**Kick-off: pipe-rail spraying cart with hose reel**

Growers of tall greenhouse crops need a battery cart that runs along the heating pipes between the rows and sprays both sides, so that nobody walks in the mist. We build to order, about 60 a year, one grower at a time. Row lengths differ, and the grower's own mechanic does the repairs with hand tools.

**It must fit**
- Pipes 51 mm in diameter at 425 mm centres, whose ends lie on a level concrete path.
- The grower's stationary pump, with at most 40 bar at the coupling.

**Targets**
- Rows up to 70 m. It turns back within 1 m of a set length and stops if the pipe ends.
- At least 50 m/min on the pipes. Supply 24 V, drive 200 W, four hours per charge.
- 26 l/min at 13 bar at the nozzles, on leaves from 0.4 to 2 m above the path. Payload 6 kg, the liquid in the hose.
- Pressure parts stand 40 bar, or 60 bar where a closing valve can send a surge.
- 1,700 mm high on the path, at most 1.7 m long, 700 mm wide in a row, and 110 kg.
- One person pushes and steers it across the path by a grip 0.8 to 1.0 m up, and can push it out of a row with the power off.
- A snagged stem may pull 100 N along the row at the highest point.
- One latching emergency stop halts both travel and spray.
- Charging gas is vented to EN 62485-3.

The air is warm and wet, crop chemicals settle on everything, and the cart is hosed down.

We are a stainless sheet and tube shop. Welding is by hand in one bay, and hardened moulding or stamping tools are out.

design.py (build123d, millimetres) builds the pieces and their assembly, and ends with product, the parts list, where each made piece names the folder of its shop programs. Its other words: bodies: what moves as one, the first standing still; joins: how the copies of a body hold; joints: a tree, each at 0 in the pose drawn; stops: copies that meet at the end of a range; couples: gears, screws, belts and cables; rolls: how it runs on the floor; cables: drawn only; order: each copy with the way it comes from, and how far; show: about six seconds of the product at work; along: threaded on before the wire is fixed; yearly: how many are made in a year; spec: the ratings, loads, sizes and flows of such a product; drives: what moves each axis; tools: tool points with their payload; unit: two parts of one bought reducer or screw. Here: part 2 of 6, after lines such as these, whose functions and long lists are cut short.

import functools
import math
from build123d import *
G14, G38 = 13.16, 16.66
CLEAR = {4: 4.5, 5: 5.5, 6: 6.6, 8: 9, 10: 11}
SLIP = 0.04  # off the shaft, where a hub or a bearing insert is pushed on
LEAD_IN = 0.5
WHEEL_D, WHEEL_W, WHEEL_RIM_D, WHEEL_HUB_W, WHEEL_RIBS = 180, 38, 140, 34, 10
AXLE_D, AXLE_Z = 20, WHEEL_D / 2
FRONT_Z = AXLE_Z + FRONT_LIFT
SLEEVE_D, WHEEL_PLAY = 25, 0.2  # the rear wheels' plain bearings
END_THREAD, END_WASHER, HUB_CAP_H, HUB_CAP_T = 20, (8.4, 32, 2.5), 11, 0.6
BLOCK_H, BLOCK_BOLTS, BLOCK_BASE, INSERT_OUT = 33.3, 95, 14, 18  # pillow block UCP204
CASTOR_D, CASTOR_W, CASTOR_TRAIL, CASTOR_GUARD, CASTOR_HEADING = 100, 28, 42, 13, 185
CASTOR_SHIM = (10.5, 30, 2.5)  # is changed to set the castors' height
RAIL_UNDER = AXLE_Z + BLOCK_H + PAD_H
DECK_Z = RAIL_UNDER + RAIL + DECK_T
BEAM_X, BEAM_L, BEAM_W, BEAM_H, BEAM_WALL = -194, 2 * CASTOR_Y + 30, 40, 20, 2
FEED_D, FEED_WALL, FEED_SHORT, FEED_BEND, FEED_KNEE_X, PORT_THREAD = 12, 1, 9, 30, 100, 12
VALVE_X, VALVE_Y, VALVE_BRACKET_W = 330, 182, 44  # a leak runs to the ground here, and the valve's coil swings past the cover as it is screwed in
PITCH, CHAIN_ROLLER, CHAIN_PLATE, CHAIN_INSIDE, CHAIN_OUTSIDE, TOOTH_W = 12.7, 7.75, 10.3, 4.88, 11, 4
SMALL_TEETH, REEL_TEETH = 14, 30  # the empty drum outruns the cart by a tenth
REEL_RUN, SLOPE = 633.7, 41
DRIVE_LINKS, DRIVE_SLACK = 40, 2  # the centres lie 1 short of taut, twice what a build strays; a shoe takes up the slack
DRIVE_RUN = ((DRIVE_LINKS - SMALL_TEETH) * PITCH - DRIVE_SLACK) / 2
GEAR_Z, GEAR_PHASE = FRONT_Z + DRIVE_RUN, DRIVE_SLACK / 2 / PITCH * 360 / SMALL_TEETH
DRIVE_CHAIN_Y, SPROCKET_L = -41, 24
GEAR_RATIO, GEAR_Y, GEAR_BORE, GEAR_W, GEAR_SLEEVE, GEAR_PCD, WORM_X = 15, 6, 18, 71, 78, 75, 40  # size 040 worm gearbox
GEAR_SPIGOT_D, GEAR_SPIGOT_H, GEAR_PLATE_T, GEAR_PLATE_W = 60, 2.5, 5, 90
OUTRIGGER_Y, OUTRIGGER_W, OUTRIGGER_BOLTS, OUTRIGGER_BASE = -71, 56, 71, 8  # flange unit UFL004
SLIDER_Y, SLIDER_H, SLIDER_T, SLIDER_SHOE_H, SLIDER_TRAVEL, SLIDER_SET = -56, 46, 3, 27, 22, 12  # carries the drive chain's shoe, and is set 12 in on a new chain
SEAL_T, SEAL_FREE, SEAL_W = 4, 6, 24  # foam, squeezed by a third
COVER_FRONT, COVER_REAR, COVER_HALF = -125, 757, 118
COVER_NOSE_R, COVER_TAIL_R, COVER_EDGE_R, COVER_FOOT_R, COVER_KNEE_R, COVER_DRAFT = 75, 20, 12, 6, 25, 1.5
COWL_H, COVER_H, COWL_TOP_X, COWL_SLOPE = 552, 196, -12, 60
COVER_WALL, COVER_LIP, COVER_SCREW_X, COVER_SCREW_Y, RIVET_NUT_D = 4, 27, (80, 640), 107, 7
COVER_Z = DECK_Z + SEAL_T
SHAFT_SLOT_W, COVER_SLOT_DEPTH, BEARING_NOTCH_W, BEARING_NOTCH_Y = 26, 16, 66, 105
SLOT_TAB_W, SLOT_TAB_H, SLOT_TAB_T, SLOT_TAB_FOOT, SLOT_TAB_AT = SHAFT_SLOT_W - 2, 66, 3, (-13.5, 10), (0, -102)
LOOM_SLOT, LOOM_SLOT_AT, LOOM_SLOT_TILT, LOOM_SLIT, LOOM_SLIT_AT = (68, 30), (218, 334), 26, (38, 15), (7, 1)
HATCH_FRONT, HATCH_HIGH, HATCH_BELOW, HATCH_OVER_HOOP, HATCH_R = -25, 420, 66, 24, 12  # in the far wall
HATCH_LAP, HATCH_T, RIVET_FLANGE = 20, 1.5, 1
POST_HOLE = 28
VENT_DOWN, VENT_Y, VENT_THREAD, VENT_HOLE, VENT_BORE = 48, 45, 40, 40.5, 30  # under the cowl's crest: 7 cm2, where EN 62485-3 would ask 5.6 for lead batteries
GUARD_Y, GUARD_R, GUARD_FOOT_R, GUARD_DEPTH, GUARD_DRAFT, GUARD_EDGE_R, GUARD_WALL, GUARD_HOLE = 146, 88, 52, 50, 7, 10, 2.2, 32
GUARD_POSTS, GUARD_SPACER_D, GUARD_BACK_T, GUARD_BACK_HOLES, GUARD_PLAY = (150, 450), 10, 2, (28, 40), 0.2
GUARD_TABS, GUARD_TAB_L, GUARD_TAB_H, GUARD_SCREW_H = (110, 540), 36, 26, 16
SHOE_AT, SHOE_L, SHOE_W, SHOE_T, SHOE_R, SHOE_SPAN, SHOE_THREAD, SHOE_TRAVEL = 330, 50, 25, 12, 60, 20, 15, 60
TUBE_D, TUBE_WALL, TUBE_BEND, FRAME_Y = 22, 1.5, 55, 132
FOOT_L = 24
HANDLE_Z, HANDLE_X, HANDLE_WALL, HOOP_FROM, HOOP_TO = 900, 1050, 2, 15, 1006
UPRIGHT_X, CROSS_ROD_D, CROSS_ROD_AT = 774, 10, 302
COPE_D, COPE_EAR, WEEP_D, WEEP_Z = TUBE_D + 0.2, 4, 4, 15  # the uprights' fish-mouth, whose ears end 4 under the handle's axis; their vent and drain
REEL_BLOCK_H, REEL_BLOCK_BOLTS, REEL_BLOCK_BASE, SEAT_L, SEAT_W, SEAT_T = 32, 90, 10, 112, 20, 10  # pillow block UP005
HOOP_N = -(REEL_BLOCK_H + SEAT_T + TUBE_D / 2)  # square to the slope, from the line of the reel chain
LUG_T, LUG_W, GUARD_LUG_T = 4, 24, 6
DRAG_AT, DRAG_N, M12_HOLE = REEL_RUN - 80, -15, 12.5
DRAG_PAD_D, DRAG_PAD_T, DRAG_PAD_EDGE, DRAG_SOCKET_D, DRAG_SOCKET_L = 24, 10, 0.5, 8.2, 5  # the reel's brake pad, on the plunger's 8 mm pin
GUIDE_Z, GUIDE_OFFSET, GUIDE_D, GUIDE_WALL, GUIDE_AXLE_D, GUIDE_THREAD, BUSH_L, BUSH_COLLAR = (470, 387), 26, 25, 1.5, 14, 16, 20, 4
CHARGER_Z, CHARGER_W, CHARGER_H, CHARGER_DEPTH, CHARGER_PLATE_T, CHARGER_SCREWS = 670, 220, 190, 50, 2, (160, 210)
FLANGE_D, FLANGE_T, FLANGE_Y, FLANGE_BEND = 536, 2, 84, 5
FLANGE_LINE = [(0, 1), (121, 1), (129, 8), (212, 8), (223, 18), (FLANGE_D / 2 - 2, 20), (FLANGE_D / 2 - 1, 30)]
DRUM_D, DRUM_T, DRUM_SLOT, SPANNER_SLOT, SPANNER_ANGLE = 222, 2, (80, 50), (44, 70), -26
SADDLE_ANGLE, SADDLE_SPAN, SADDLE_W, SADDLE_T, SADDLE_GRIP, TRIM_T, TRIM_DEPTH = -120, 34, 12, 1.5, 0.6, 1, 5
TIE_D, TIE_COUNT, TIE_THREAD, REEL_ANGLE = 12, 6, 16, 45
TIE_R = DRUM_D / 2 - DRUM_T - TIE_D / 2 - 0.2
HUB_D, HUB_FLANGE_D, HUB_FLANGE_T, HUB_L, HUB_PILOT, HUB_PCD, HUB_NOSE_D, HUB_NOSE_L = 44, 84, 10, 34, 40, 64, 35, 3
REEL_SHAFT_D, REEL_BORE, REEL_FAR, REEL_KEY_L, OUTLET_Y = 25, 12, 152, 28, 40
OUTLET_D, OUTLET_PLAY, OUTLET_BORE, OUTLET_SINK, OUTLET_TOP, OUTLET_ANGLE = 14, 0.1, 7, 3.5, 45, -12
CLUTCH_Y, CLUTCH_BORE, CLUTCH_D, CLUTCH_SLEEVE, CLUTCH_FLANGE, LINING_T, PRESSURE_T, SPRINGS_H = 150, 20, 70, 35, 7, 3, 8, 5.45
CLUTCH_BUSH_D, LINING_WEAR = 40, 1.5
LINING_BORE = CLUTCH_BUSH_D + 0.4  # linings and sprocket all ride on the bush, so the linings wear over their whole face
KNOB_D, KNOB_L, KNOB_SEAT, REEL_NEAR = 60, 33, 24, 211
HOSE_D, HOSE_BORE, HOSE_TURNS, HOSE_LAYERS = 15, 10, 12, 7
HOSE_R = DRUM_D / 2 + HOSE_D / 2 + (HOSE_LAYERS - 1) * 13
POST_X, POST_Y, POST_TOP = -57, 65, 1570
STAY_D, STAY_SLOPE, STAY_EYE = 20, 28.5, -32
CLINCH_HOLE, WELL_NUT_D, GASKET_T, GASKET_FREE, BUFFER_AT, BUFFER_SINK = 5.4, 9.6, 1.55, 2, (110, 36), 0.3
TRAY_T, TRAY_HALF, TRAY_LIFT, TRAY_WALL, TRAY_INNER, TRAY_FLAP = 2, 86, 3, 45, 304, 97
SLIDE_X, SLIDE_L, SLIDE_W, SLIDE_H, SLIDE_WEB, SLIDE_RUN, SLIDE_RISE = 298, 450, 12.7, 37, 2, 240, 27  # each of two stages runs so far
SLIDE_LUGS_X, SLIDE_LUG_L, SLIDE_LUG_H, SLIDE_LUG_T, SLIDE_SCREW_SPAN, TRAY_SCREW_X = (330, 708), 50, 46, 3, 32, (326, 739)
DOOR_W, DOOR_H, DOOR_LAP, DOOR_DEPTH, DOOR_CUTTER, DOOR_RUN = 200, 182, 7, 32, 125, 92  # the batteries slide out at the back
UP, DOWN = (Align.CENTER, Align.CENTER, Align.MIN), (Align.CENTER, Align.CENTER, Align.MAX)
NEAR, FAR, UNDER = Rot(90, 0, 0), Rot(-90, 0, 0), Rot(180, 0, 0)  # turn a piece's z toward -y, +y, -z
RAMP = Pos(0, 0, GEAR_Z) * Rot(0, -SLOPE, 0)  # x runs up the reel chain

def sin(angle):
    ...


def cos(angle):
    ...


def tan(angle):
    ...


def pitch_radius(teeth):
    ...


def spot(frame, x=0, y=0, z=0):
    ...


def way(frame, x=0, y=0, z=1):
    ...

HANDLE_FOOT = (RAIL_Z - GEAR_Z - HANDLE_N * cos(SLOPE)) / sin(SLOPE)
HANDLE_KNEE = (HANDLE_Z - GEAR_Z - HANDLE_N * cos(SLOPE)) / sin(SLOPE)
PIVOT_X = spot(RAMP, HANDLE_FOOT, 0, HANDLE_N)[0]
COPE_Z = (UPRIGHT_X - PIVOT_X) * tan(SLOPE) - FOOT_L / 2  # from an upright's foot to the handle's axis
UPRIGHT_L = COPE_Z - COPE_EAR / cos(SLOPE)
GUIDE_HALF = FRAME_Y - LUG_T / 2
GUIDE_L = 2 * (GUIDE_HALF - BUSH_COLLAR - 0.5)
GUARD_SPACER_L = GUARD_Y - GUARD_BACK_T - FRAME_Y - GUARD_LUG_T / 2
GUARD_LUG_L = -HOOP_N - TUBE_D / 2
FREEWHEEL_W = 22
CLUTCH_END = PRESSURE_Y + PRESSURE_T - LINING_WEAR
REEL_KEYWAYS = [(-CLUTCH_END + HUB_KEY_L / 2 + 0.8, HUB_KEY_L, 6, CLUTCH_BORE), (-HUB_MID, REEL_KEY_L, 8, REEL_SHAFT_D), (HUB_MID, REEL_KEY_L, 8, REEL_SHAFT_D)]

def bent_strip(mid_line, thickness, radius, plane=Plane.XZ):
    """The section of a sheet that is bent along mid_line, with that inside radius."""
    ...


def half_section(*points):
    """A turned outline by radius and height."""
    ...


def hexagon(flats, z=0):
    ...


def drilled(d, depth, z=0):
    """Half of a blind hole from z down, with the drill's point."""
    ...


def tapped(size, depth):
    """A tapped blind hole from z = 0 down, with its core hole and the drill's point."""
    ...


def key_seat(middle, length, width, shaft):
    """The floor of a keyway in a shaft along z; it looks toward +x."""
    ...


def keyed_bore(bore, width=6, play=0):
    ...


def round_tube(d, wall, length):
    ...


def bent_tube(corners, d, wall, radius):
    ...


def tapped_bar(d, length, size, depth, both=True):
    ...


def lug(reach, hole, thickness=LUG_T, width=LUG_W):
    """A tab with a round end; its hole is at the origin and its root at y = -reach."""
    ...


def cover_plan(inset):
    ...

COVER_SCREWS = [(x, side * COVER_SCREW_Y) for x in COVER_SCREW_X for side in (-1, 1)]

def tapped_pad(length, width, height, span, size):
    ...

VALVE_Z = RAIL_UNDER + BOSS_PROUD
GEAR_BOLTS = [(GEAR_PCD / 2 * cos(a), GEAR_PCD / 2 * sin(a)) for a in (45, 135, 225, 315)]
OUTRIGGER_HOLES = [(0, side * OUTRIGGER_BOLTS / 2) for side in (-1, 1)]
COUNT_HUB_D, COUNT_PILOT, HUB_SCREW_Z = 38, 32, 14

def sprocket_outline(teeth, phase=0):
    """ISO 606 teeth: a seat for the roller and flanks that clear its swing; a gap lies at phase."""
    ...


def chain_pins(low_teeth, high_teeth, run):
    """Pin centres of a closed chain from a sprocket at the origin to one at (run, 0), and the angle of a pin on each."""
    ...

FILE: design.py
def drive_pins():
    """Pin centres of the drive chain, from the axle's sprocket at the origin to the gear shaft's. One run is straight, and the shoe bends the other."""
    r, bow = pitch_radius(SMALL_TEETH), SHOE_R + CHAIN_PLATE / 2
    along, aside = DECK_Z + SLIDER_SHOE_H - FRONT_Z, r + bow - SLIDER_SET
    low, high = (math.degrees(math.asin((r + bow) / math.hypot(x, aside)) - math.atan2(aside, x)) for x in (along, DRIVE_RUN - along))
    arcs = [CenterArc((0, 0), r, 90, 180 + low), CenterArc((along, -aside), bow, 90 + low, -low - high), CenterArc((DRIVE_RUN, 0), r, -90 - high, 180 + high)]
    legs, links = [], []
    for arc, radius, after in zip(arcs, (r, bow, r), arcs[1:] + arcs[:1]):
        legs += [arc, Line(arc @ 1, after @ 0)]
        links += [arc.length / (2 * radius * math.asin(PITCH / 2 / radius)), legs[-1].length / PITCH]
    links[1] += DRIVE_LINKS - sum(links)
    starts = [sum(links[:k]) for k in range(len(legs))]
    return [leg @ ((k - start) / count) for leg, start, count in zip(legs, starts, links) for k in range(DRIVE_LINKS) if start <= k < start + count]


REEL_PINS, FREEWHEEL_PHASE, REEL_SPROCKET_PHASE = chain_pins(SMALL_TEETH, REEL_TEETH, REEL_RUN)


def chain_edge(pins, side):
    """The outer or inner edge of the waisted link plates."""
    r, edges = CHAIN_PLATE / 2, []
    for before, pin, after in zip(pins[-1:] + pins, pins, pins[1:] + pins[:1]):
        back, on = (before - pin).normalized() * r, (after - pin).normalized() * r
        start, end = pin + back.rotate(Axis.Z, -side * 43), pin + on.rotate(Axis.Z, side * 43)
        edges.append(Edge.make_three_point_arc(start, pin + (on - back).normalized().rotate(Axis.Z, side * 90) * r, end))
        edges.append(Edge.make_line(end, after - on.rotate(Axis.Z, -side * 43)))
    return Wire(edges)


def roller_chain(pins):
    plates = Face(chain_edge(pins, -1), [chain_edge(pins, 1)])
    with BuildPart() as chain:
        for side in (-1, 1):
            extrude(Pos(0, 0, side * CHAIN_INSIDE / 2) * plates, (CHAIN_OUTSIDE - CHAIN_INSIDE) / 2, dir=(0, 0, side))
        with Locations(*pins):
            Cylinder(CHAIN_ROLLER / 2, CHAIN_INSIDE)
    return chain.part


def make_drive_chain():
    return roller_chain(drive_pins())


def make_reel_chain():
    return roller_chain(REEL_PINS)


def make_drive_sprocket():
    with BuildPart() as sprocket:
        extrude(sprocket_outline(SMALL_TEETH), TOOTH_W)
        Cylinder(COUNT_HUB_D / 2, SPROCKET_L, align=UP)
        extrude(keyed_bore(AXLE_D), SPROCKET_L, mode=Mode.SUBTRACT)
        with Locations(Pos(0, 0, HUB_SCREW_Z) * Rot(0, -90, 0)):
            Cylinder(3, COUNT_HUB_D, align=UP, mode=Mode.SUBTRACT)
    return sprocket.part


def freewheel_race(play):
    r, half = 14 + play, FREEWHEEL_W / 2
    return half_section((0, -half), (r, -half), (r, -3 - play), (r + 3, -3 - play), (r + 3, 3 + play), (r, 3 + play), (r, half), (0, half))


def make_freewheel():
    """The toothed outer ring. Its sprags lock on the hub while the cart comes back; on the way out the hub overruns, and the hose sets the reel's pace."""
    with BuildPart() as ring:
        extrude(sprocket_outline(SMALL_TEETH, FREEWHEEL_PHASE + SLOPE), TOOTH_W / 2, both=True)
        Cylinder(21, FREEWHEEL_W - 2)
        revolve(freewheel_race(0.04), Axis.Z, mode=Mode.SUBTRACT)
    return ring.part


def make_freewheel_hub():
    with BuildPart() as hub:
        revolve(freewheel_race(0), Axis.Z)
        extrude(keyed_bore(GEAR_BORE), FREEWHEEL_W, both=True, mode=Mode.SUBTRACT)
    return hub.part


MOTOR_D, MOTOR_FROM, MOTOR_TO, MOTOR_LEAD = 80, 70, 240, (55, 46, 150)
MOTOR_FLANGE_D, MOTOR_FLANGE_T, MOTOR_PCD, MOTOR_PILOT, MOTOR_SHAFT_D, MOTOR_SHAFT_L = 120, 8, 100, 80, 9, 20  # IEC 56 B5
MOTOR_BOLTS = [(MOTOR_PCD / 2 * cos(a), MOTOR_PCD / 2 * sin(a)) for a in (45, 135, 225, 315)]


def make_gearbox():
    with BuildPart() as case:
        with BuildSketch(Plane.XZ) as side:
            with Locations((11, 0)):
                RectangleRounded(122, 100, 14)
        extrude(amount=GEAR_W / 2, both=True)
        with Locations((WORM_X, 0, 45)):
            Cylinder(28, 17, align=UP)
        with Locations((WORM_X, 0, MOTOR_FROM)):
            Cylinder(MOTOR_FLANGE_D / 2, MOTOR_FLANGE_T, align=DOWN)
            CounterBoreHole(9.1, MOTOR_PILOT / 2, 3, MOTOR_FROM)
            Cylinder(6.1, 112, align=DOWN, mode=Mode.SUBTRACT)
            with Locations(*MOTOR_BOLTS):
                Hole(3, MOTOR_FLANGE_T)
        with Locations((WORM_X, 0, 0)):
            Cylinder(11, 44.2, mode=Mode.SUBTRACT)
        with Locations(FAR):
            Cylinder(GEAR_SPIGOT_D / 2, GEAR_W + 2 * GEAR_SPIGOT_H)
            Cylinder(33, 26, mode=Mode.SUBTRACT)
            Hole(15.05)
        with Locations(*[Pos(x, GEAR_W / 2, z) * FAR for x, z in GEAR_BOLTS]):
            Cylinder(3, 12, align=DOWN, mode=Mode.SUBTRACT)
    return case.part


def make_worm_wheel():
    with BuildPart() as wheel:
        Cylinder(15, GEAR_SLEEVE)
        Cylinder(30, 20)
        extrude(keyed_bore(GEAR_BORE), GEAR_SLEEVE, both=True, mode=Mode.SUBTRACT)
    return wheel.part


def make_motor_stator():
    r = MOTOR_D / 2
    with BuildPart() as stator:
        revolve(half_section((6.05, MOTOR_FROM), (r, MOTOR_FROM), (r, MOTOR_TO - 6), (r - 6, MOTOR_TO), (0, MOTOR_TO), (0, MOTOR_TO - 4), (6.05, MOTOR_TO - 4),
                             (6.05, MOTOR_TO - 14), (30, MOTOR_TO - 14), (30, MOTOR_FROM + 14), (6.05, MOTOR_FROM + 14)), Axis.Z)
        with Locations((0, 0, MOTOR_FROM)):
            Cylinder(MOTOR_FLANGE_D / 2, MOTOR_FLANGE_T, align=UP)
            Cylinder(MOTOR_PILOT / 2 - 0.02, 2.5, align=DOWN)
            Hole(6.05, MOTOR_FLANGE_T)
            with Locations(*MOTOR_BOLTS):
                Hole(3.5, MOTOR_FLANGE_T)
        with Locations((0, r - 5, MOTOR_LEAD[2])):
            Box(2 * (MOTOR_LEAD[0] - WORM_X), 25, 36, align=(Align.CENTER, Align.MIN, Align.CENTER))  # terminal box, toward the hatch
    return stator.part


def motor_shaft(play):
    with BuildSketch(Plane.XY.offset(MOTOR_FROM - MOTOR_SHAFT_L - 3)) as section:
        Circle(MOTOR_SHAFT_D / 2 + play)
        Rectangle(MOTOR_SHAFT_D / 2 + 1.2 + play, 3 + play, align=(Align.MIN, Align.CENTER))  # key
    return section.sketch


def make_motor_rotor():
    """Shaft, armature and commutator."""
    with BuildPart() as rotor:
        revolve(half_section((0, MOTOR_FROM - 3), (6, MOTOR_FROM - 3), (6, 95), (29, 95), (29, 195), (14, 195), (14, 220), (6, 220), (6, 234), (0, 234)), Axis.Z)
        extrude(motor_shaft(0), MOTOR_SHAFT_L)
    return rotor.part


def make_worm():
    with BuildPart() as worm:
        revolve(half_section((0, -40), (6, -40), (6, -22), (9.8, -22), (9.8, 22), (9, 22), (9, MOTOR_FROM - 4), (0, MOTOR_FROM - 4)), Axis.Z)
        extrude(motor_shaft(0.02), MOTOR_SHAFT_L, mode=Mode.SUBTRACT)
    return worm.part


def bearing_insert(bore, inner, outer):
    """The inner ring, with its ball track and a set screw in its collar; the housing's middle is z = 0."""
    r = bore / 2 + 5
    with BuildPart() as ring:
        revolve(half_section((bore / 2, -inner), (r, -inner), (r, -3), (r + 3, -3), (r + 3, 3), (r, 3), (r, outer), (bore / 2, outer)), Axis.Z)
        with Locations(Pos(0, 0, outer - 4) * Rot(0, -90, 0)):
            Cylinder(2.5, r + 1, align=UP, mode=Mode.SUBTRACT)
    return ring.part


def bearing_room(bore):
    r = bore / 2 + 5.05
    return half_section((0, -30), (r, -30), (r, -3.05), (r + 3, -3.05), (r + 3, 3.05), (r, 3.05), (r, 30), (0, 30))


def pillow_block(bore, height, length, span, width, base, size):
    """The shaft runs along z, and the foot looks toward -y."""
    with BuildPart() as block:
        with Locations((0, -height, 0)):
            Box(length, base, width, align=(Align.CENTER, Align.MIN, Align.CENTER))
        with BuildSketch():
            Circle(height - 2)
            Rectangle(2 * height - 4, height, align=(Align.CENTER, Align.MAX))
        extrude(amount=10, both=True)
        revolve(bearing_room(bore), Axis.Z, mode=Mode.SUBTRACT)
        with Locations(*[Pos(side * span / 2, 0, 0) * NEAR for side in (-1, 1)]):
            Hole(CLEAR[size] / 2 + 0.5)
    return block.part


def make_axle_bearing():
    return pillow_block(AXLE_D, BLOCK_H, 127, BLOCK_BOLTS, 38, BLOCK_BASE, 10)


def make_axle_insert():
    return bearing_insert(AXLE_D, 13, INSERT_OUT)


def make_reel_bearing():
    return pillow_block(REEL_SHAFT_D, REEL_BLOCK_H, SEAT_L, REEL_BLOCK_BOLTS, SEAT_W, REEL_BLOCK_BASE, 8)


def make_reel_insert():
    return bearing_insert(REEL_SHAFT_D, FRAME_Y - FLANGE_Y - FLANGE_T - HUB_L, CLUTCH_Y - FRAME_Y)


def make_shaft_bearing():
    with BuildPart() as unit:
        with BuildSketch(Plane.XY.offset(-OUTRIGGER_BASE)):
            SlotOverall(90, 24, rotation=90)
        extrude(amount=OUTRIGGER_BASE)
        Cylinder(26, 2 * OUTRIGGER_BASE)
        revolve(bearing_room(AXLE_D), Axis.Z, mode=Mode.SUBTRACT)
        with Locations(*OUTRIGGER_HOLES):
            Hole(CLEAR[8] / 2)
    return unit.part


def make_shaft_insert():
    return bearing_insert(AXLE_D, 7, 16)


def wheel_centre(play):
    rim, hub = WHEEL_RIM_D / 2, WHEEL_HUB_W - play
    with BuildPart() as centre:
        revolve(half_section((0, play), (19, play), (19, 14), (rim - 6, 14), (rim - 6, 1), (rim, 1), (rim, WHEEL_W - 1), (rim - 6, WHEEL_W - 1),
                             (rim - 6, 19), (19, 19), (19, hub), (0, hub)), Axis.Z)
        with Locations((0, 0, WHEEL_HUB_W / 2)):
            with PolarLocations(42, WHEEL_RIBS):
                Box(50, 4, WHEEL_HUB_W - 4)
    return centre.part


def make_wheel():
    """Keyed at the front: it takes over when the castors leave the path's edge."""
    with BuildPart() as wheel:
        add(wheel_centre(0))
        extrude(keyed_bore(AXLE_D), WHEEL_W, mode=Mode.SUBTRACT)
    return wheel.part


def make_rear_wheel():
    """Turns on a sleeve, which the axle's end screw clamps."""
    with BuildPart() as wheel:
        add(wheel_centre(WHEEL_PLAY))
        Hole((SLEEVE_D + WHEEL_PLAY) / 2)
    return wheel.part


def tyre(d, bore, width, shoulder):
    with BuildPart() as ring:
        Cylinder(d / 2, width, align=UP)
        fillet(ring.edges().filter_by(GeomType.CIRCLE), shoulder)
        Hole(bore / 2)
    return ring.part


def make_tyre():
    return tyre(WHEEL_D, WHEEL_RIM_D, WHEEL_W, 7)


def make_hub_cap():
    """A dome over the axle's end screw; its skirt is pushed on to the washer, which stands on z = 0."""
    r, skirt = (END_WASHER[1] - SLIP) / 2, END_WASHER[2]
    with BuildPart() as cap:
        for wall, mode in ((HUB_CAP_T, Mode.ADD), (0, Mode.SUBTRACT)):
            top = HUB_CAP_H - HUB_CAP_T + wall
            with BuildSketch(Plane.XZ):
                with BuildLine():
                    Polyline((0, top), (0, LEAD_IN), (r + wall, LEAD_IN), (r + wall, skirt))
                    TangentArc((0, top), (r + wall, skirt), tangent=(1, 0))
                make_face()
            revolve(axis=Axis.Z, mode=mode)
    return cap.part


CASTOR_TOP = RAIL_UNDER - BEAM_H - CASTOR_SHIM[2]
CASTOR_DROP = CASTOR_TOP - CASTOR_D / 2


def make_castor_head():
    """Once the wheel is lifted, a spring cam in the head holds the fork fore and aft, 10 clear of the pipe at full side play. The head is tightened
    with the trailing wheel 2 degrees outward, so that a castor that lands on the way home swings away from the pipe"""
    with BuildPart() as head:
        revolve(half_section((0, 13), (5, 13), (5, 0), (21, 0), (27, -6), (27, -10), (8, -10), (8, -20.2), (14, -20.2), (14, -23), (0, -23)), Axis.Z)
    return head.part


def make_castor_fork():
    """Crown, legs, axle and the wire guard that runs ahead of the wheel; the wheel lies toward +x."""
    gap, hub = CASTOR_W / 2 + 3, (CASTOR_TRAIL, -CASTOR_DROP)
    with BuildPart() as fork:
        with Locations((0, 0, -10.1)):
            Cylinder(29, 10, align=DOWN)
            Box(50, 2 * gap + 8, 7, align=(Align.MIN, Align.CENTER, Align.MAX))
        with BuildSketch(Plane.XZ.offset(gap), Plane.XZ.offset(-gap - 3)):
            Polygon((-20, -15), (-12, -42), (hub[0] - 8, hub[1] - 9), (hub[0] + 11, hub[1] - 4), (48, -15), align=None)
        extrude(amount=3)
        with Locations(Pos(hub[0], 0, hub[1]) * NEAR):
            Cylinder(4, 2 * gap + 8)
            with Locations((0, 0, -gap - 6), (0, 0, gap + 6)):
                Cylinder(7, 8)
        reach = hub[0] + CASTOR_D / 2 + CASTOR_GUARD
        add(bent_tube([(hub[0], -gap - 6.5, hub[1]), (reach, -gap - 6.5, hub[1] - 4), (reach, gap + 6.5, hub[1] - 4), (hub[0], gap + 6.5, hub[1])], 6, 0, 20))
        Cylinder(8.1, 24, align=DOWN, mode=Mode.SUBTRACT)
    return fork.part


def make_castor_wheel():
    half = CASTOR_W / 2
    with BuildPart() as wheel:
        revolve(half_section((4.05, -half - 2.8), (11, -half - 2.8), (13, -6), (33, -6), (35, -half), (39, -half), (39, -4), (43, -4), (43, 4), (39, 4), (39, half), (35, half), (33, 6), (13, 6), (11, half + 2.8), (4.05, half + 2.8)), Axis.Z)
    return wheel.part


def make_castor_tyre():
    with BuildPart() as tread:
        add(tyre(CASTOR_D, 78, CASTOR_W, 7))
        with Locations((0, 0, CASTOR_W / 2)):
            Cylinder(43, 8, mode=Mode.SUBTRACT)  # cast round a rib of the wheel
    return tread.part


# ---------------------------------------------------------------- Covers

@functools.cache
def cover_body(inset):
    """Cowl and battery cover as one solid, inset from the outer skin."""
    crest = COWL_TOP_X - inset * tan(COWL_SLOPE / 2)
    top, low = COWL_H - inset, COVER_H - inset
    knee = crest + (top - low) / tan(COWL_SLOPE)
    with BuildPart() as body:
        extrude(Plane.XY.offset(min(inset, 0)) * cover_plan(inset), COWL_H + 20, taper=COVER_DRAFT)
        with BuildSketch(Plane.XZ) as side:
            Polygon((COVER_FRONT - 10, inset), (COVER_REAR + 10, inset), (COVER_REAR + 10, low), (knee, low), (crest, top), (COVER_FRONT - 10, top), align=None)
            fillet(side.vertices().sort_by_distance((crest, top, 0))[0], COVER_KNEE_R - inset)
            fillet(side.vertices().sort_by_distance((knee, low, 0))[0], COVER_KNEE_R + inset)
        extrude(amount=COVER_HALF + 10, both=True, mode=Mode.INTERSECT)
        roof = [f for f in body.faces() if f.normal_at().Z > 0.3]
        fillet([e for f in roof for e in f.edges() if sum(e in g.edges() for g in roof) == 1], COVER_EDGE_R - inset)
        fillet(body.faces().sort_by(Axis.Z)[0].edges(), COVER_FOOT_R - inset)
    return body.part


LUG_NOTCH = SLIDE_LUG_L + 24, 2 * (TRAY_HALF + SLIDE_W + SLIDE_LUG_T + 2.3)


def drawer_bay(width):
    with BuildSketch() as bay:
        with Locations((SLIDE_X - 25, 0)):
            RectangleRounded(COVER_REAR - SLIDE_X + 70, width, 10, align=(Align.MIN, Align.CENTER))
    return bay.sketch


def cover_opening():
    """The floor is cut away inside a lip, which is notched for the gear shaft's bearing and the slides' lugs, and open for the drawer."""
    with BuildSketch() as opening:
        add(cover_plan(COVER_LIP))
        with Locations((0, -BEARING_NOTCH_Y)):
            RectangleRounded(BEARING_NOTCH_W, 40, 10, align=(Align.CENTER, Align.MIN))
        add(drawer_bay(DOOR_W))
        with Locations(*[(x, 0) for x in SLIDE_LUGS_X]):
            RectangleRounded(*LUG_NOTCH, 10)
    return opening.sketch


def cover_slots():
    """In the near wall, for the gear shaft and the loom."""
    with BuildSketch(Plane.XZ.offset(COVER_HALF)) as slots:
        with Locations((0, GEAR_Z - COVER_Z + SHAFT_SLOT_W / 2)):
            RectangleRounded(SHAFT_SLOT_W, GEAR_Z - COVER_Z + 2 * SHAFT_SLOT_W, SHAFT_SLOT_W / 2 - 1, align=(Align.CENTER, Align.MAX))
        with Locations((LOOM_SLOT_AT[0], LOOM_SLOT_AT[1] - COVER_Z)):
            SlotOverall(*LOOM_SLOT, rotation=LOOM_SLOT_TILT)
    return slots.sketch


def hatch_edge(x):
    """Its upper edge follows the cowl's slope."""
    return COWL_H - HATCH_BELOW - (x - COWL_TOP_X) * tan(COWL_SLOPE)


def hatch_sill(x):
    """Its lower edge follows the reel's hoop, so that the lid comes straight off."""
    return GEAR_Z - COVER_Z + (HOOP_N + TUBE_D / 2 + HATCH_OVER_HOOP) / cos(SLOPE) + x * tan(SLOPE)


HATCH_CREST = COWL_TOP_X + (COWL_H - HATCH_BELOW - HATCH_HIGH) / tan(COWL_SLOPE)
HATCH_REAR = (hatch_edge(0) - hatch_sill(0)) / (tan(COWL_SLOPE) + tan(SLOPE))
HATCH = Pos(0, COVER_HALF, 0) * Rot(COVER_DRAFT, 0, 0) * FAR * Rot(0, 0, 180)  # on the wall, seen from outside
HATCH_SCREWS = [(-x, h) for x, h in (*[(HATCH_FRONT - HATCH_LAP / 2, h) for h in (70, 200, 330)], (0, HATCH_HIGH + HATCH_LAP / 2),
                                     *[(x, hatch_edge(x) + HATCH_LAP / 2 / cos(COWL_SLOPE)) for x in (90, 160)], (70, hatch_sill(70) - HATCH_LAP / 2 / cos(SLOPE)))]
VENT = Pos(COWL_TOP_X, VENT_Y, COWL_H) * Rot(0, COWL_SLOPE, 0) * Pos(VENT_DOWN, 0, 0)


def hatch_outline(lap):
    """The motor and the loom's plugs are reached through it."""
    corners = [(HATCH_FRONT, hatch_sill(HATCH_FRONT)), (HATCH_FRONT, HATCH_HIGH), (HATCH_CREST, HATCH_HIGH), (HATCH_REAR, hatch_edge(HATCH_REAR))]
    with BuildSketch() as outline:
        Polygon(*[(-x, h) for x, h in corners], align=None)
        fillet(outline.vertices(), HATCH_R)
        if lap:
            offset(amount=lap)
    return outline.sketch


def hatch_opening():
    return Plane(Pos(0, COVER_HALF, 0) * FAR * Rot(0, 0, 180)) * hatch_outline(0)


def doorway():
    """For the battery drawer: the path of a side cutter through the rear wall, in plan."""
    with BuildSketch() as door:
        with Locations((COVER_REAR - DOOR_DEPTH + DOOR_CUTTER / 2, 0)):
            SlotCenterToCenter(DOOR_RUN, DOOR_CUTTER, rotation=90)
    return door.sketch


def make_cover():
    with BuildPart() as cover:
        add(cover_body(0))
        add(cover_body(COVER_WALL), mode=Mode.SUBTRACT)
        extrude(cover_opening(), COVER_WALL + 1, mode=Mode.SUBTRACT)
        with Locations(*COVER_SCREWS):
            Cylinder(RIVET_NUT_D / 2, COVER_WALL + 1, align=UP, mode=Mode.SUBTRACT)
        with Locations(*[(POST_X, side * POST_Y, COWL_H) for side in (-1, 1)]):
            Hole(POST_HOLE / 2, COVER_WALL + 1)
        extrude(cover_slots(), -COVER_SLOT_DEPTH, mode=Mode.SUBTRACT)
        extrude(doorway(), DOOR_H, mode=Mode.SUBTRACT)
        with Locations(VENT):
            Hole(VENT_HOLE / 2, 2 * COVER_WALL)
        extrude(hatch_opening(), -COVER_SLOT_DEPTH - COVER_WALL, mode=Mode.SUBTRACT)
        with Locations(*[HATCH * Pos(*at) for at in HATCH_SCREWS]):
            Cylinder(RIVET_NUT_D / 2, 3 * COVER_WALL, mode=Mode.SUBTRACT)
    return cover.part


def make_cover_seal():
    with BuildPart() as seal:
        with BuildSketch():
            add(cover_plan(0))
            add(cover_plan(SEAL_W), mode=Mode.SUBTRACT)
            with Locations(*COVER_SCREWS, SLOT_TAB_AT):
                Circle(5.5, mode=Mode.SUBTRACT)
            add(drawer_bay(LUG_NOTCH[1]), mode=Mode.SUBTRACT)
        extrude(amount=SEAL_FREE)
    return seal.part


def make_hatch_lid():
    with BuildPart() as lid:
        extrude(hatch_outline(HATCH_LAP), HATCH_T)
        with Locations(*HATCH_SCREWS):
            Hole(CLEAR[5] / 2)
    return lid.part


def make_hatch_seal():
    with BuildPart() as seal:
        with BuildSketch():
            add(hatch_outline(HATCH_LAP))
            add(hatch_outline(0), mode=Mode.SUBTRACT)
            with Locations(*HATCH_SCREWS):
                Circle(5.5, mode=Mode.SUBTRACT)
        extrude(amount=SEAL_FREE)
    return seal.part


def make_vent():
    """A hood on four ribs keeps rain and mist out of its bore."""
    with BuildPart() as vent:
        Cylinder(VENT_THREAD / 2, 12, align=DOWN)
        Cylinder(25, 3, align=UP)
        Hole(VENT_BORE / 2)
        with PolarLocations(20, 4, 45):
            Box(8, 2, 12, align=UP)
        revolve(half_section((0, 12), (29, 12), (29, 6), (31, 6), (31, 12), (28, 15), (0, 15)), Axis.Z)
    return vent.part


GUARD_LEAN = math.degrees(math.asin((GUARD_R - GUARD_FOOT_R) / REEL_RUN))
GUARD_SIDE = Rot(0, 0, -GUARD_LEAN)  # x runs along the guard's lower wall
GUARD_SCREWS = [GUARD_SIDE * Pos(x, GUARD_SCREW_H * tan(GUARD_DRAFT) - GUARD_FOOT_R, GUARD_SCREW_H) * Rot(90 - GUARD_DRAFT, 0, 0) for x in GUARD_TABS]


CHAIN_LEAN = math.degrees(math.asin((pitch_radius(REEL_TEETH) - pitch_radius(SMALL_TEETH)) / REEL_RUN))
SHOE = Rot(0, 0, CHAIN_LEAN) * Pos(SHOE_AT, pitch_radius(SMALL_TEETH) + CHAIN_PLATE / 2)  # on the back plate, over a new chain
SHOE_HOLES = [(side * SHOE_SPAN / 2, SHOE_T / 2 + 0.5) for side in (-1, 1)]


def guard_outline(inset):
    big, small = (r - inset / cos(GUARD_DRAFT) for r in (GUARD_R, GUARD_FOOT_R))
    low, high = (-small * sin(GUARD_LEAN), small * cos(GUARD_LEAN)), (REEL_RUN - big * sin(GUARD_LEAN), big * cos(GUARD_LEAN))
    with BuildSketch() as outline:
        with BuildLine():
            ThreePointArc(low, (-small, 0), (low[0], -low[1]))
            Line((low[0], -low[1]), (high[0], -high[1]))
            ThreePointArc((high[0], -high[1]), (REEL_RUN + big, 0), high)
            Line(high, low)
        make_face()
    return outline.sketch


def guard_body(inset):
    with BuildPart() as body:
        extrude(guard_outline(inset), GUARD_DEPTH - inset, taper=GUARD_DRAFT)
        fillet(body.faces().sort_by(Axis.Z)[-1].edges(), GUARD_EDGE_R - inset)
    return body.part


def make_chain_guard():
    with BuildPart() as guard:
        add(guard_body(0))
        add(guard_body(GUARD_WALL), mode=Mode.SUBTRACT)
        with Locations((REEL_RUN, 0)):
            Hole(GUARD_HOLE / 2)
        with Locations(*GUARD_SCREWS):
            Cylinder(CLEAR[4] / 2, 4 * GUARD_WALL, mode=Mode.SUBTRACT)
    return guard.part


def shell_tab(outside, wall, draft, t):
    """A tab that rises from a plate under z = 0 and lies inside a shell's wall: its heel and top, and where its bend begins."""
    root = outside - (wall + t / 2) / cos(draft)
    heel = root + t / 2 * tan(draft)
    return [(heel, -t / 2), (root - GUARD_TAB_H * tan(draft), GUARD_TAB_H)], heel - 1.5 * t * tan((90 + draft) / 2)


def make_guard_back():
    """Shuts the guard toward the reel, and carries it on two tabs."""
    t = GUARD_BACK_T
    tab, flat = shell_tab(GUARD_FOOT_R, GUARD_WALL, GUARD_DRAFT, t)
    with BuildPart() as back:
        with BuildSketch():
            add(guard_outline(0))
            with Locations(*[GUARD_SIDE * Pos(x, -GUARD_FOOT_R) for x in GUARD_TABS]):
                Rectangle(GUARD_TAB_L + 2 * t, 2 * (GUARD_FOOT_R - flat + t), mode=Mode.SUBTRACT)
            for x, d in zip((0, REEL_RUN, *GUARD_POSTS), (*GUARD_BACK_HOLES, CLEAR[5], CLEAR[5])):
                with Locations((x, 0)):
                    Circle(d / 2, mode=Mode.SUBTRACT)
            with Locations(*[SHOE * Pos(x, y - SHOE_TRAVEL / 2) for x, y in SHOE_HOLES]):
                SlotCenterToCenter(SHOE_TRAVEL, CLEAR[5], rotation=90, mode=Mode.SUBTRACT)
        extrude(amount=-t)
        for x in GUARD_TABS:
            line = [(3 * t - flat, -t / 2), *((-y, z) for y, z in tab)]
            extrude(bent_strip(line, t, t, Plane(GUARD_SIDE * Plane.YZ.offset(x).location)), GUARD_TAB_L / 2, both=True)
        with Locations(*[Pos(0, 0, GUARD_PLAY) * place for place in GUARD_SCREWS]):
            Cylinder(CLINCH_HOLE / 2, 5 * GUARD_WALL, mode=Mode.SUBTRACT)
    return back.part


def make_guard_spacer():
    return round_tube(GUARD_SPACER_D, 2, GUARD_SPACER_L)


def shoe_outline():
    """The crown of its face is at the origin."""
    with BuildSketch() as outline:
        RectangleRounded(SHOE_L, SHOE_T, 2, align=(Align.CENTER, Align.MIN))
        Circle(SHOE_R, align=(Align.CENTER, Align.MIN), mode=Mode.INTERSECT)
    return outline.sketch


def make_chain_shoe():
    """One on each chain. The reel chain's slides against the slack run, and takes up 11 mm; it is set from behind, with the guard on."""
    with BuildPart() as shoe:
        extrude(shoe_outline(), SHOE_W)
        with Locations(*[Pos(*at) * UNDER for at in SHOE_HOLES]):
            add(tapped(5, SHOE_THREAD), mode=Mode.SUBTRACT)
    return shoe.part


# ---------------------------------------------------------------- Upper frame

def handle_corners():
    knee = HANDLE_KNEE - HANDLE_FOOT
    side = [(FOOT_L / 2 * cos(SLOPE), FOOT_L / 2 * sin(SLOPE)), (knee * cos(SLOPE), knee * sin(SLOPE)), (HANDLE_X - PIVOT_X, knee * sin(SLOPE))]
    return [(x, -FRAME_Y, z) for x, z in side] + [(x, FRAME_Y, z) for x, z in side[::-1]]


def make_handle():
    return bent_tube(handle_corners(), TUBE_D, HANDLE_WALL, TUBE_BEND)


def hoop_corners():
    return [(HOOP_FROM, -FRAME_Y, 0), (HOOP_TO, -FRAME_Y, 0), (HOOP_TO, FRAME_Y, 0), (HOOP_FROM, FRAME_Y, 0)]


def make_reel_hoop():
    return bent_tube(hoop_corners(), TUBE_D, TUBE_WALL, TUBE_BEND)


COPE, WEEP = Pos(0, 0, COPE_Z) * Rot(0, 90 - SLOPE, 0), Pos(0, 0, WEEP_Z) * Rot(0, -90, 0)


def make_upright():
    """Mitred, and notched to the handle's tube, so that the seam is welded all round."""
    with BuildPart() as upright:
        add(round_tube(TUBE_D, TUBE_WALL, UPRIGHT_L + TUBE_D))
        split(bisect_by=Plane((0, 0, UPRIGHT_L), z_dir=(-sin(SLOPE), 0, cos(SLOPE))), keep=Keep.BOTTOM)
        with Locations(COPE):
            Cylinder(COPE_D / 2, 4 * TUBE_D, mode=Mode.SUBTRACT)
        with Locations(WEEP):
            Cylinder(WEEP_D / 2, TUBE_D, align=UP, mode=Mode.SUBTRACT)
    return upright.part


def make_tube_eye():
    with BuildPart() as eye:
        Box(TUBE_D, TUBE_D, FOOT_L)
        with Locations(NEAR):
            Hole(CLEAR[8] / 2)
    return eye.part


def make_cross_rod():
    with BuildPart() as rod:
        Cylinder(CROSS_ROD_D / 2, 2 * FRAME_Y - TUBE_D)
    return rod.part


def make_bearing_seat():
    return tapped_pad(SEAT_L, SEAT_W, SEAT_T, REEL_BLOCK_BOLTS, 8)


def make_guard_lug():
    return lug(GUARD_LUG_L, 5, GUARD_LUG_T)  # M5


def make_drag_lug():
    return lug(DRAG_N - HOOP_N - TUBE_D / 2, M12_HOLE, LUG_T, 28)


def make_roller_lug():
    return lug(GUIDE_OFFSET - TUBE_D / 2, CLEAR[8])

def make_stay_lug():
    return lug(10 - STAY_EYE, CLEAR[8], LUG_T, 30)


def make_charger_plate():
    with BuildPart() as plate:
        with BuildSketch():
            RectangleRounded(2 * FRAME_Y + 6, CHARGER_H + 40, 5)
            with GridLocations(*CHARGER_SCREWS, 2, 2):
                Circle(CLEAR[4] / 2, mode=Mode.SUBTRACT)
            RectangleRounded(170, 140, 15, mode=Mode.SUBTRACT)  # air to the charger's back
        extrude(amount=CHARGER_PLATE_T)
    return plate.part


BUSH_SEAT, BUSH_SEAT_L = GUIDE_D - 2 * GUIDE_WALL + 0.5, BUSH_L + 2
BUSH_D, BUSH_BORE = BUSH_SEAT + 0.1, GUIDE_AXLE_D + 0.2


def make_hose_roller():
    with BuildPart() as roller:
        add(round_tube(GUIDE_D, GUIDE_WALL, GUIDE_L))
        with Locations(UNDER, Pos(0, 0, GUIDE_L)):
            Cylinder(BUSH_SEAT / 2, BUSH_SEAT_L, align=DOWN, mode=Mode.SUBTRACT)
    return roller.part


def make_roller_bush():
    with BuildPart() as bush:
        Cylinder(GUIDE_D / 2 + 1, BUSH_COLLAR, align=UP)
        Cylinder(BUSH_D / 2, BUSH_L, align=DOWN)
        chamfer(bush.edges().sort_by(Axis.Z)[0], 1)
        Hole(BUSH_BORE / 2)
    return bush.part


def make_roller_axle():
    return tapped_bar(GUIDE_AXLE_D, 2 * GUIDE_HALF, 8, GUIDE_THREAD)


# ---------------------------------------------------------------- Reel

TIE_SPOTS = [(TIE_R * cos(a), TIE_R * sin(a)) for a in (360 * k / TIE_COUNT for k in range(TIE_COUNT))]
HUB_SPOTS = [(HUB_PCD / 2 * cos(a), HUB_PCD / 2 * sin(a)) for a in (45, 135, 225, 315)]


def make_reel_flange():
    with BuildPart() as flange:
        revolve(bent_strip(FLANGE_LINE, FLANGE_T, FLANGE_BEND), Axis.Z)
        Hole(HUB_PILOT / 2 + 0.1)
        with Locations(*TIE_SPOTS, *HUB_SPOTS):
            Hole(CLEAR[6] / 2)
    return flange.part


DRUM_GAP, DRUM_SEAM, HOSE_SWEEP, HOSE_EXIT = 0.5, -93, 66, 92


# Angle from the seam, width and length of the windows; the saddle's holes
DRUM_WINDOWS = [(0, *DRUM_SLOT), (SPANNER_ANGLE - DRUM_SEAM, *SPANNER_SLOT)]
SADDLE = Rot(0, 0, SADDLE_ANGLE) * Pos(DRUM_D / 2, 0, OUTLET_Y) * Rot(0, 90, 0)
SADDLE_HOLES = [Pos(side * SADDLE_SPAN / 2, 0) for side in (-1, 1)]
TRIM_ANGLE = DRUM_SEAM - math.degrees((DRUM_SLOT[0] / 2 - TRIM_T) / (DRUM_D / 2))


def drum_patch(angle, width, length, thickness):
    """A piece of the drum's wall, over the outlet."""
    half = math.degrees(width / DRUM_D)
    with BuildPart() as patch:
        with BuildSketch(Plane.XZ.rotated((0, 0, angle - half))):
            with Locations(((DRUM_D - DRUM_T) / 2, OUTLET_Y)):
                Rectangle(thickness, length)
        revolve(axis=Axis.Z, revolution_arc=2 * half)
    return patch.part


def make_drum():
    """A rolled shell. The hose and its tail go in through a window at the seam, which lies toward +x; a second lies square to the tail, for the spanner."""
    seam = math.degrees(DRUM_GAP / DRUM_D)
    with BuildPart() as drum:
        with BuildSketch(Plane.XZ.rotated((0, 0, seam))):
            with Locations((DRUM_D / 2, 0)):
                Rectangle(DRUM_T, 2 * FLANGE_Y, align=(Align.MAX, Align.CENTER))
        revolve(axis=Axis.Z, revolution_arc=360 - 2 * seam)
        for window in DRUM_WINDOWS:
            add(drum_patch(*window, 2 * DRUM_T), mode=Mode.SUBTRACT)
        with Locations(*[Rot(0, 0, -DRUM_SEAM) * SADDLE * at for at in SADDLE_HOLES]):
            Hole(CLEAR[5] / 2, 2 * DRUM_T)
    return drum.part


def make_edge_trim():
    """On the window's edge, where the hose comes to lie; its back is on the x axis."""
    width = TRIM_DEPTH + TRIM_T
    with BuildPart() as trim:
        add(drum_patch(-math.degrees(width / DRUM_D), width, DRUM_SLOT[1], DRUM_T + 2 * TRIM_T))
        add(drum_patch(-math.degrees(2 * width / DRUM_D), 2 * TRIM_DEPTH, DRUM_SLOT[1], DRUM_T), mode=Mode.SUBTRACT)
    return trim.part


def make_hose_saddle():
    """Takes the hose's pull off its tail; its screws also fix the drum to a tie rod."""
    r, high = HOSE_D / 2, HOSE_D - SADDLE_GRIP
    with BuildPart() as saddle:
        with BuildSketch(Plane.XZ):
            Rectangle(SADDLE_SPAN + SADDLE_W, SADDLE_T, align=(Align.CENTER, Align.MIN))
            for wall, mode in ((SADDLE_T, Mode.ADD), (0, Mode.SUBTRACT)):
                Rectangle(2 * (r + wall), high - r, align=(Align.CENTER, Align.MIN), mode=mode)
                with Locations((0, high - r)):
                    Circle(r + wall, mode=mode)
            Rectangle(SADDLE_SPAN, HOSE_D, align=(Align.CENTER, Align.MAX), mode=Mode.SUBTRACT)
        extrude(amount=SADDLE_W / 2, both=True)
        with Locations(*SADDLE_HOLES):
            Hole(CLEAR[5] / 2)
    return saddle.part


def make_tie_rod():
    return tapped_bar(TIE_D, 2 * FLANGE_Y, 6, TIE_THREAD)


SADDLE_ROD_HOLES = [FLANGE_Y + OUTLET_Y + side * SADDLE_SPAN / 2 for side in (-1, 1)]


def make_saddle_rod():
    with BuildPart() as rod:
        add(make_tie_rod())
        with Locations(*[Pos(0, 0, z) * Rot(0, 90, 0) for z in SADDLE_ROD_HOLES]):
            Hole(2.5)  # M5
    return rod.part


def make_reel_hub():
    with BuildPart() as hub:
        Cylinder(HUB_PILOT / 2, FLANGE_T, align=DOWN)
        Cylinder(HUB_FLANGE_D / 2, HUB_FLANGE_T, align=UP)
        Cylinder(HUB_D / 2, HUB_L - HUB_NOSE_L, align=UP)
        Cylinder(HUB_NOSE_D / 2, HUB_L, align=UP)  # bears on the inner ring only
        extrude(keyed_bore(REEL_SHAFT_D, 8), HUB_L, both=True, mode=Mode.SUBTRACT)
        with Locations(*HUB_SPOTS):
            Hole(3)
    return hub.part


REEL_BORE_DEPTH = REEL_FAR - OUTLET_Y + 8
OUTLET = Pos(0, 0, OUTLET_Y) * Rot(0, 0, OUTLET_ANGLE) * Rot(0, 90, 0)


def make_reel_shaft():
    """Bored from the far end to the outlet; the near end carries the clutch and its M12 knob."""
    body, seat = (REEL_SHAFT_D - SLIP) / 2, (CLUTCH_BORE - SLIP) / 2
    with BuildPart() as shaft:
        revolve(half_section((0, -REEL_NEAR), (5, -REEL_NEAR), (6, 1 - REEL_NEAR), (6, -CLUTCH_END), (seat, -CLUTCH_END), (seat, -CLUTCH_Y),
                             (body, -CLUTCH_Y), (body, REEL_FAR - 1), (body - 1, REEL_FAR), (0, REEL_FAR)), Axis.Z)
        with Locations((0, 0, REEL_FAR)):
            add(tapped(G38, PORT_THREAD), mode=Mode.SUBTRACT)
        revolve(drilled(REEL_BORE, REEL_BORE_DEPTH, REEL_FAR), Axis.Z, mode=Mode.SUBTRACT)
        with Locations(OUTLET):
            Cylinder(OUTLET_BORE / 2, REEL_SHAFT_D, align=UP, mode=Mode.SUBTRACT)
        revolve(OUTLET * drilled(OUTLET_D, OUTLET_SINK, REEL_SHAFT_D / 2), Axis(spot(OUTLET), way(OUTLET)), mode=Mode.SUBTRACT)
        for keyway in REEL_KEYWAYS:
            extrude(key_seat(*keyway), REEL_SHAFT_D / 2, mode=Mode.SUBTRACT)
    return shaft.part


OUTLET_SHANK, OUTLET_NECK = OUTLET_D - OUTLET_PLAY, OUTLET_TOP - PORT_THREAD
OUTLET_FOOT = REEL_SHAFT_D / 2 - OUTLET_SINK - (OUTLET_D - OUTLET_BORE) / 2 / tan(59)
OUTLET_CONE = (OUTLET_SHANK - OUTLET_BORE) / 2 / tan(59)


def make_reel_outlet():
    """A G3/8 nipple, on which an elbow leads the hose off along the drum. Its plain shank stands 20 out of the shaft, so the fillet round it
    lies open to the torch; shaft and nipple are tested at 90 bar before the reel is built."""
    bore, r, crest = OUTLET_BORE / 2, OUTLET_SHANK / 2, G38 / 2
    with BuildPart() as outlet:
        revolve(half_section((bore, OUTLET_FOOT), (r, OUTLET_FOOT + OUTLET_CONE), (r, OUTLET_NECK), (crest, OUTLET_NECK), (crest, OUTLET_TOP - 1),
                             (crest - 1, OUTLET_TOP), (bore, OUTLET_TOP)), Axis.Z)
    return outlet.part


def make_hose():
    half = HOSE_TURNS * HOSE_D / 2
    with BuildPart() as hose:
        with BuildSketch(Plane.XZ):
            Polygon((DRUM_D / 2, 1 - FLANGE_Y), (133, 1 - FLANGE_Y), (133, 0.5 - half), (HOSE_R, 0.5 - half), (HOSE_R, half - 0.5), (133, half - 0.5), (133, FLANGE_Y - 1), (DRUM_D / 2, FLANGE_Y - 1), align=None)
            with Locations(*[(HOSE_R, (k + 0.5) * HOSE_D - half) for k in range(HOSE_TURNS)]):
                Circle(HOSE_D / 2 - 0.2)
        revolve(axis=Axis.Z)
        with Locations(SADDLE):
            Box(SADDLE_SPAN + 18, 2 * SADDLE_W + 6, 2 * (HOSE_D + 2), mode=Mode.SUBTRACT)  # the turns ride over the saddle
            with Locations(Pos(0, 0, HOSE_D / 2 + 0.1) * NEAR):
                Cylinder(HOSE_D / 2, 3 * SADDLE_W)
        knee = TAIL_HEX + TAIL_BARB + HOSE_SWEEP * tan(HOSE_EXIT / 2)
        last = HOSE_SWEEP * tan(HOSE_EXIT / 2) + 1
        corners = [spot(DRUM_TAIL, z=TAIL_HEX), spot(DRUM_TAIL, z=knee), spot(DRUM_TAIL, 0, last * sin(HOSE_EXIT), knee + last * cos(HOSE_EXIT))]
        add(bent_tube(corners, HOSE_D, (HOSE_D - HOSE_BORE) / 2, HOSE_SWEEP))
    return hose.part


CLUTCH_L = CLUTCH_FLANGE + 2 * LINING_T + TOOTH_W - LINING_WEAR


def make_clutch_hub():
    with BuildPart() as hub:
        Cylinder(CLUTCH_D / 2, CLUTCH_FLANGE, align=UP)
        Cylinder((CLUTCH_SLEEVE - SLIP) / 2, CLUTCH_L, align=UP)
        chamfer(hub.edges().sort_by(Axis.Z)[-1], LEAD_IN)
        extrude(keyed_bore(CLUTCH_BORE), CLUTCH_L, mode=Mode.SUBTRACT)
    return hub.part


def make_friction_ring():
    return round_tube(CLUTCH_D, (CLUTCH_D - LINING_BORE) / 2, LINING_T)


def make_reel_sprocket():
    with BuildPart() as sprocket:
        extrude(sprocket_outline(REEL_TEETH), TOOTH_W)
        Hole(LINING_BORE / 2)
    return sprocket.part


def make_pressure_plate():
    with BuildPart() as plate:
        Cylinder(CLUTCH_D / 2, PRESSURE_T, align=UP)
        extrude(keyed_bore(CLUTCH_BORE, play=0.4), PRESSURE_T, mode=Mode.SUBTRACT)
    return plate.part


def make_disc_springs():
    """Four discs in series, free 6.4 high, pressed to 5.45: 460 N on the linings. The reel slips at 7.8 N m, and pulls the hose with 36 N (full) to 59 N (empty)."""
    step, t = SPRINGS_H / 4, 0.9
    outer = [(6.1, t), (6.1, 0.35), (12.5, 0), (12.5, t), (7, step), (12.5, 2 * step - t), (12.5, 2 * step + t), (7, 3 * step), (12.5, 4 * step - t), (12.5, 4 * step), (6.1, 4 * step - 0.35)]
    with BuildPart() as stack:
        revolve(half_section(*outer), Axis.Z)
    return stack.part


def make_clutch_knob():
    with BuildPart() as knob:
        Cylinder(13, KNOB_L - 13, align=UP)
        with BuildSketch(Plane.XY.offset(KNOB_L - 13)):
            Circle(KNOB_D / 2)
            with PolarLocations(KNOB_D / 2 + 9, 7):
                Circle(12, mode=Mode.SUBTRACT)
        extrude(amount=13)
        with Locations((0, 0, KNOB_L)):
            CounterBoreHole(6, 15, KNOB_L - KNOB_SEAT)
    return knob.part


def make_drag_pad():
    """Rubs on the far flange, and is held between it and the plunger's pin."""
    with BuildPart() as pad:
        Cylinder(DRAG_PAD_D / 2, DRAG_PAD_T, align=UP)
        chamfer(pad.edges().sort_by(Axis.Z)[0], DRAG_PAD_EDGE)
        with Locations((0, 0, DRAG_PAD_T)):
            Hole(DRAG_SOCKET_D / 2, DRAG_SOCKET_L)
    return pad.part


def make_drag_plunger():
    """Screwed in until it presses the pad on the far flange with 40 N: 0.8 N m keep the reel from overrunning."""
    with BuildPart() as plunger:
        revolve(half_section((0, 0), (4, 0), (4, 10), (6, 10), (6, 60), (0, 60)), Axis.Z)
    return plunger.part


# ---------------------------------------------------------------- Liquid path: bought fittings, all with G3/8 ports

def make_union_rotor():
    with BuildPart() as rotor:
        revolve(half_section((0, -10), (G38 / 2, -10), (G38 / 2, 8), (7, 8), (7, 16), (10, 16), (10, 20), (7, 20), (7, 32), (0, 32)), Axis.Z)
        extrude(hexagon(22), 8)
        Hole(4.5)
    return rotor.part


UNION_PORT = (26, 42)


def make_union_body():
    with BuildPart() as body:
        with Locations((0, 0, 9)):
            Cylinder(18, 48, align=UP)
        with Locations(Pos(0, 0, UNION_PORT[1]) * Rot(0, 90, 0)):
            Cylinder(12, UNION_PORT[0], align=UP)
            Cylinder(4.5, UNION_PORT[0], align=UP, mode=Mode.SUBTRACT)
        with Locations(Pos(UNION_PORT[0], 0, UNION_PORT[1]) * Rot(0, 90, 0)):
            Cylinder(G38 / 2, 11, align=DOWN, mode=Mode.SUBTRACT)
        revolve(half_section((0, 9), (7.03, 9), (7.03, 15.95), (10.05, 15.95), (10.05, 20.05), (7.03, 20.05), (7.03, 50), (0, 50)), Axis.Z, mode=Mode.SUBTRACT)
    return body.part


FILTER_L, FLOW_SWITCH_L, VALVE_L = 70, 48, 55
ELBOW_RISE, ELBOW_OUT = 22, 22


def inline_body(length, flats):
    """Male at z = 0, female at the top."""
    with BuildPart() as body:
        extrude(hexagon(flats), length)
        Cylinder(G38 / 2, 10, align=DOWN)
        with Locations((0, 0, length)):
            CounterBoreHole(5, G38 / 2, 11)
    return body.part


def make_filter():
    with BuildPart() as strainer:
        add(inline_body(FILTER_L, 24))
        with Locations(Pos(0, 8, 28) * Rot(-55, 0, 0)):
            Cylinder(11, 42, align=UP)  # screen and its plug
        Hole(5)
    return strainer.part


def make_flow_switch():
    with BuildPart() as switch:
        add(inline_body(FLOW_SWITCH_L, 27))
        with Locations((-12, 0, FLOW_SWITCH_L / 2)):
            Box(18, 16, 32, align=(Align.MAX, Align.CENTER, Align.CENTER))
    return switch.part


def make_valve():
    with BuildPart() as valve:
        add(inline_body(VALVE_L, 27))
        with Locations((-12, 0, VALVE_L / 2)):
            Box(16, 22, 22, align=(Align.MAX, Align.CENTER, Align.CENTER))
        with Locations((-20, 0, VALVE_L / 2)):
            Box(34, 32, 36, align=(Align.MAX, Align.CENTER, Align.CENTER))  # coil
    return valve.part


def make_elbow():
    with BuildPart() as elbow:
        Cylinder(12, ELBOW_RISE + 12, align=UP)
        with Locations(Pos(0, ELBOW_OUT, ELBOW_RISE) * FAR):
            Cylinder(11, ELBOW_OUT, align=DOWN)
            CounterBoreHole(4.5, G38 / 2, 11, ELBOW_OUT)
        with Locations(UNDER):
            CounterBoreHole(5, G38 / 2, PORT_THREAD, ELBOW_RISE + 6)
    return elbow.part


TAIL_HEX, TAIL_BARB = 8, 22


def make_hose_tail():
    with BuildPart() as tail:
        extrude(hexagon(19), TAIL_HEX)
        Cylinder(G38 / 2, 10, align=DOWN)
        Cylinder(HOSE_BORE / 2, TAIL_HEX + TAIL_BARB, align=UP)
        Hole(OUTLET_BORE / 2)
    return tail.part


UNION = RAMP * Pos(REEL_RUN, REEL_FAR, 0) * FAR * Rot(0, 0, 180)
FILTER = UNION * Pos(UNION_PORT[0], 0, UNION_PORT[1]) * Rot(0, 90, 0) * Rot(0, 0, 180)
VALVE_FOOT = Pos(VALVE_X, VALVE_Y, VALVE_Z)
ELBOW_PORT = Pos(0, ELBOW_OUT, ELBOW_RISE) * FAR
DRUM_ELBOW = OUTLET * Pos(0, 0, OUTLET_NECK + 1) * Rot(0, 0, 180)
DRUM_TAIL = DRUM_ELBOW * ELBOW_PORT
TAILS = [FILTER * Pos(0, 0, FILTER_L), VALVE_FOOT * Pos(0, 0, FLOW_SWITCH_L + VALVE_L)]


def make_link_hose():
    out = REEL_FAR + UNION_PORT[1]
    corners = [spot(TAILS[1], z=TAIL_HEX), spot(TAILS[1], z=90), spot(RAMP, 440, out, 0), spot(TAILS[0], z=TAIL_HEX)]
    return bent_tube(corners, HOSE_D, (HOSE_D - HOSE_BORE) / 2, 50)


def make_hose_coupling():
    with BuildPart() as coupling:
        revolve(half_section((4, 0), (9, 0), (9, 22), (6, 22), (6, 30), (4.8, 32), (6, 34), (6, 42), (4, 42)), Axis.Z)
    return coupling.part
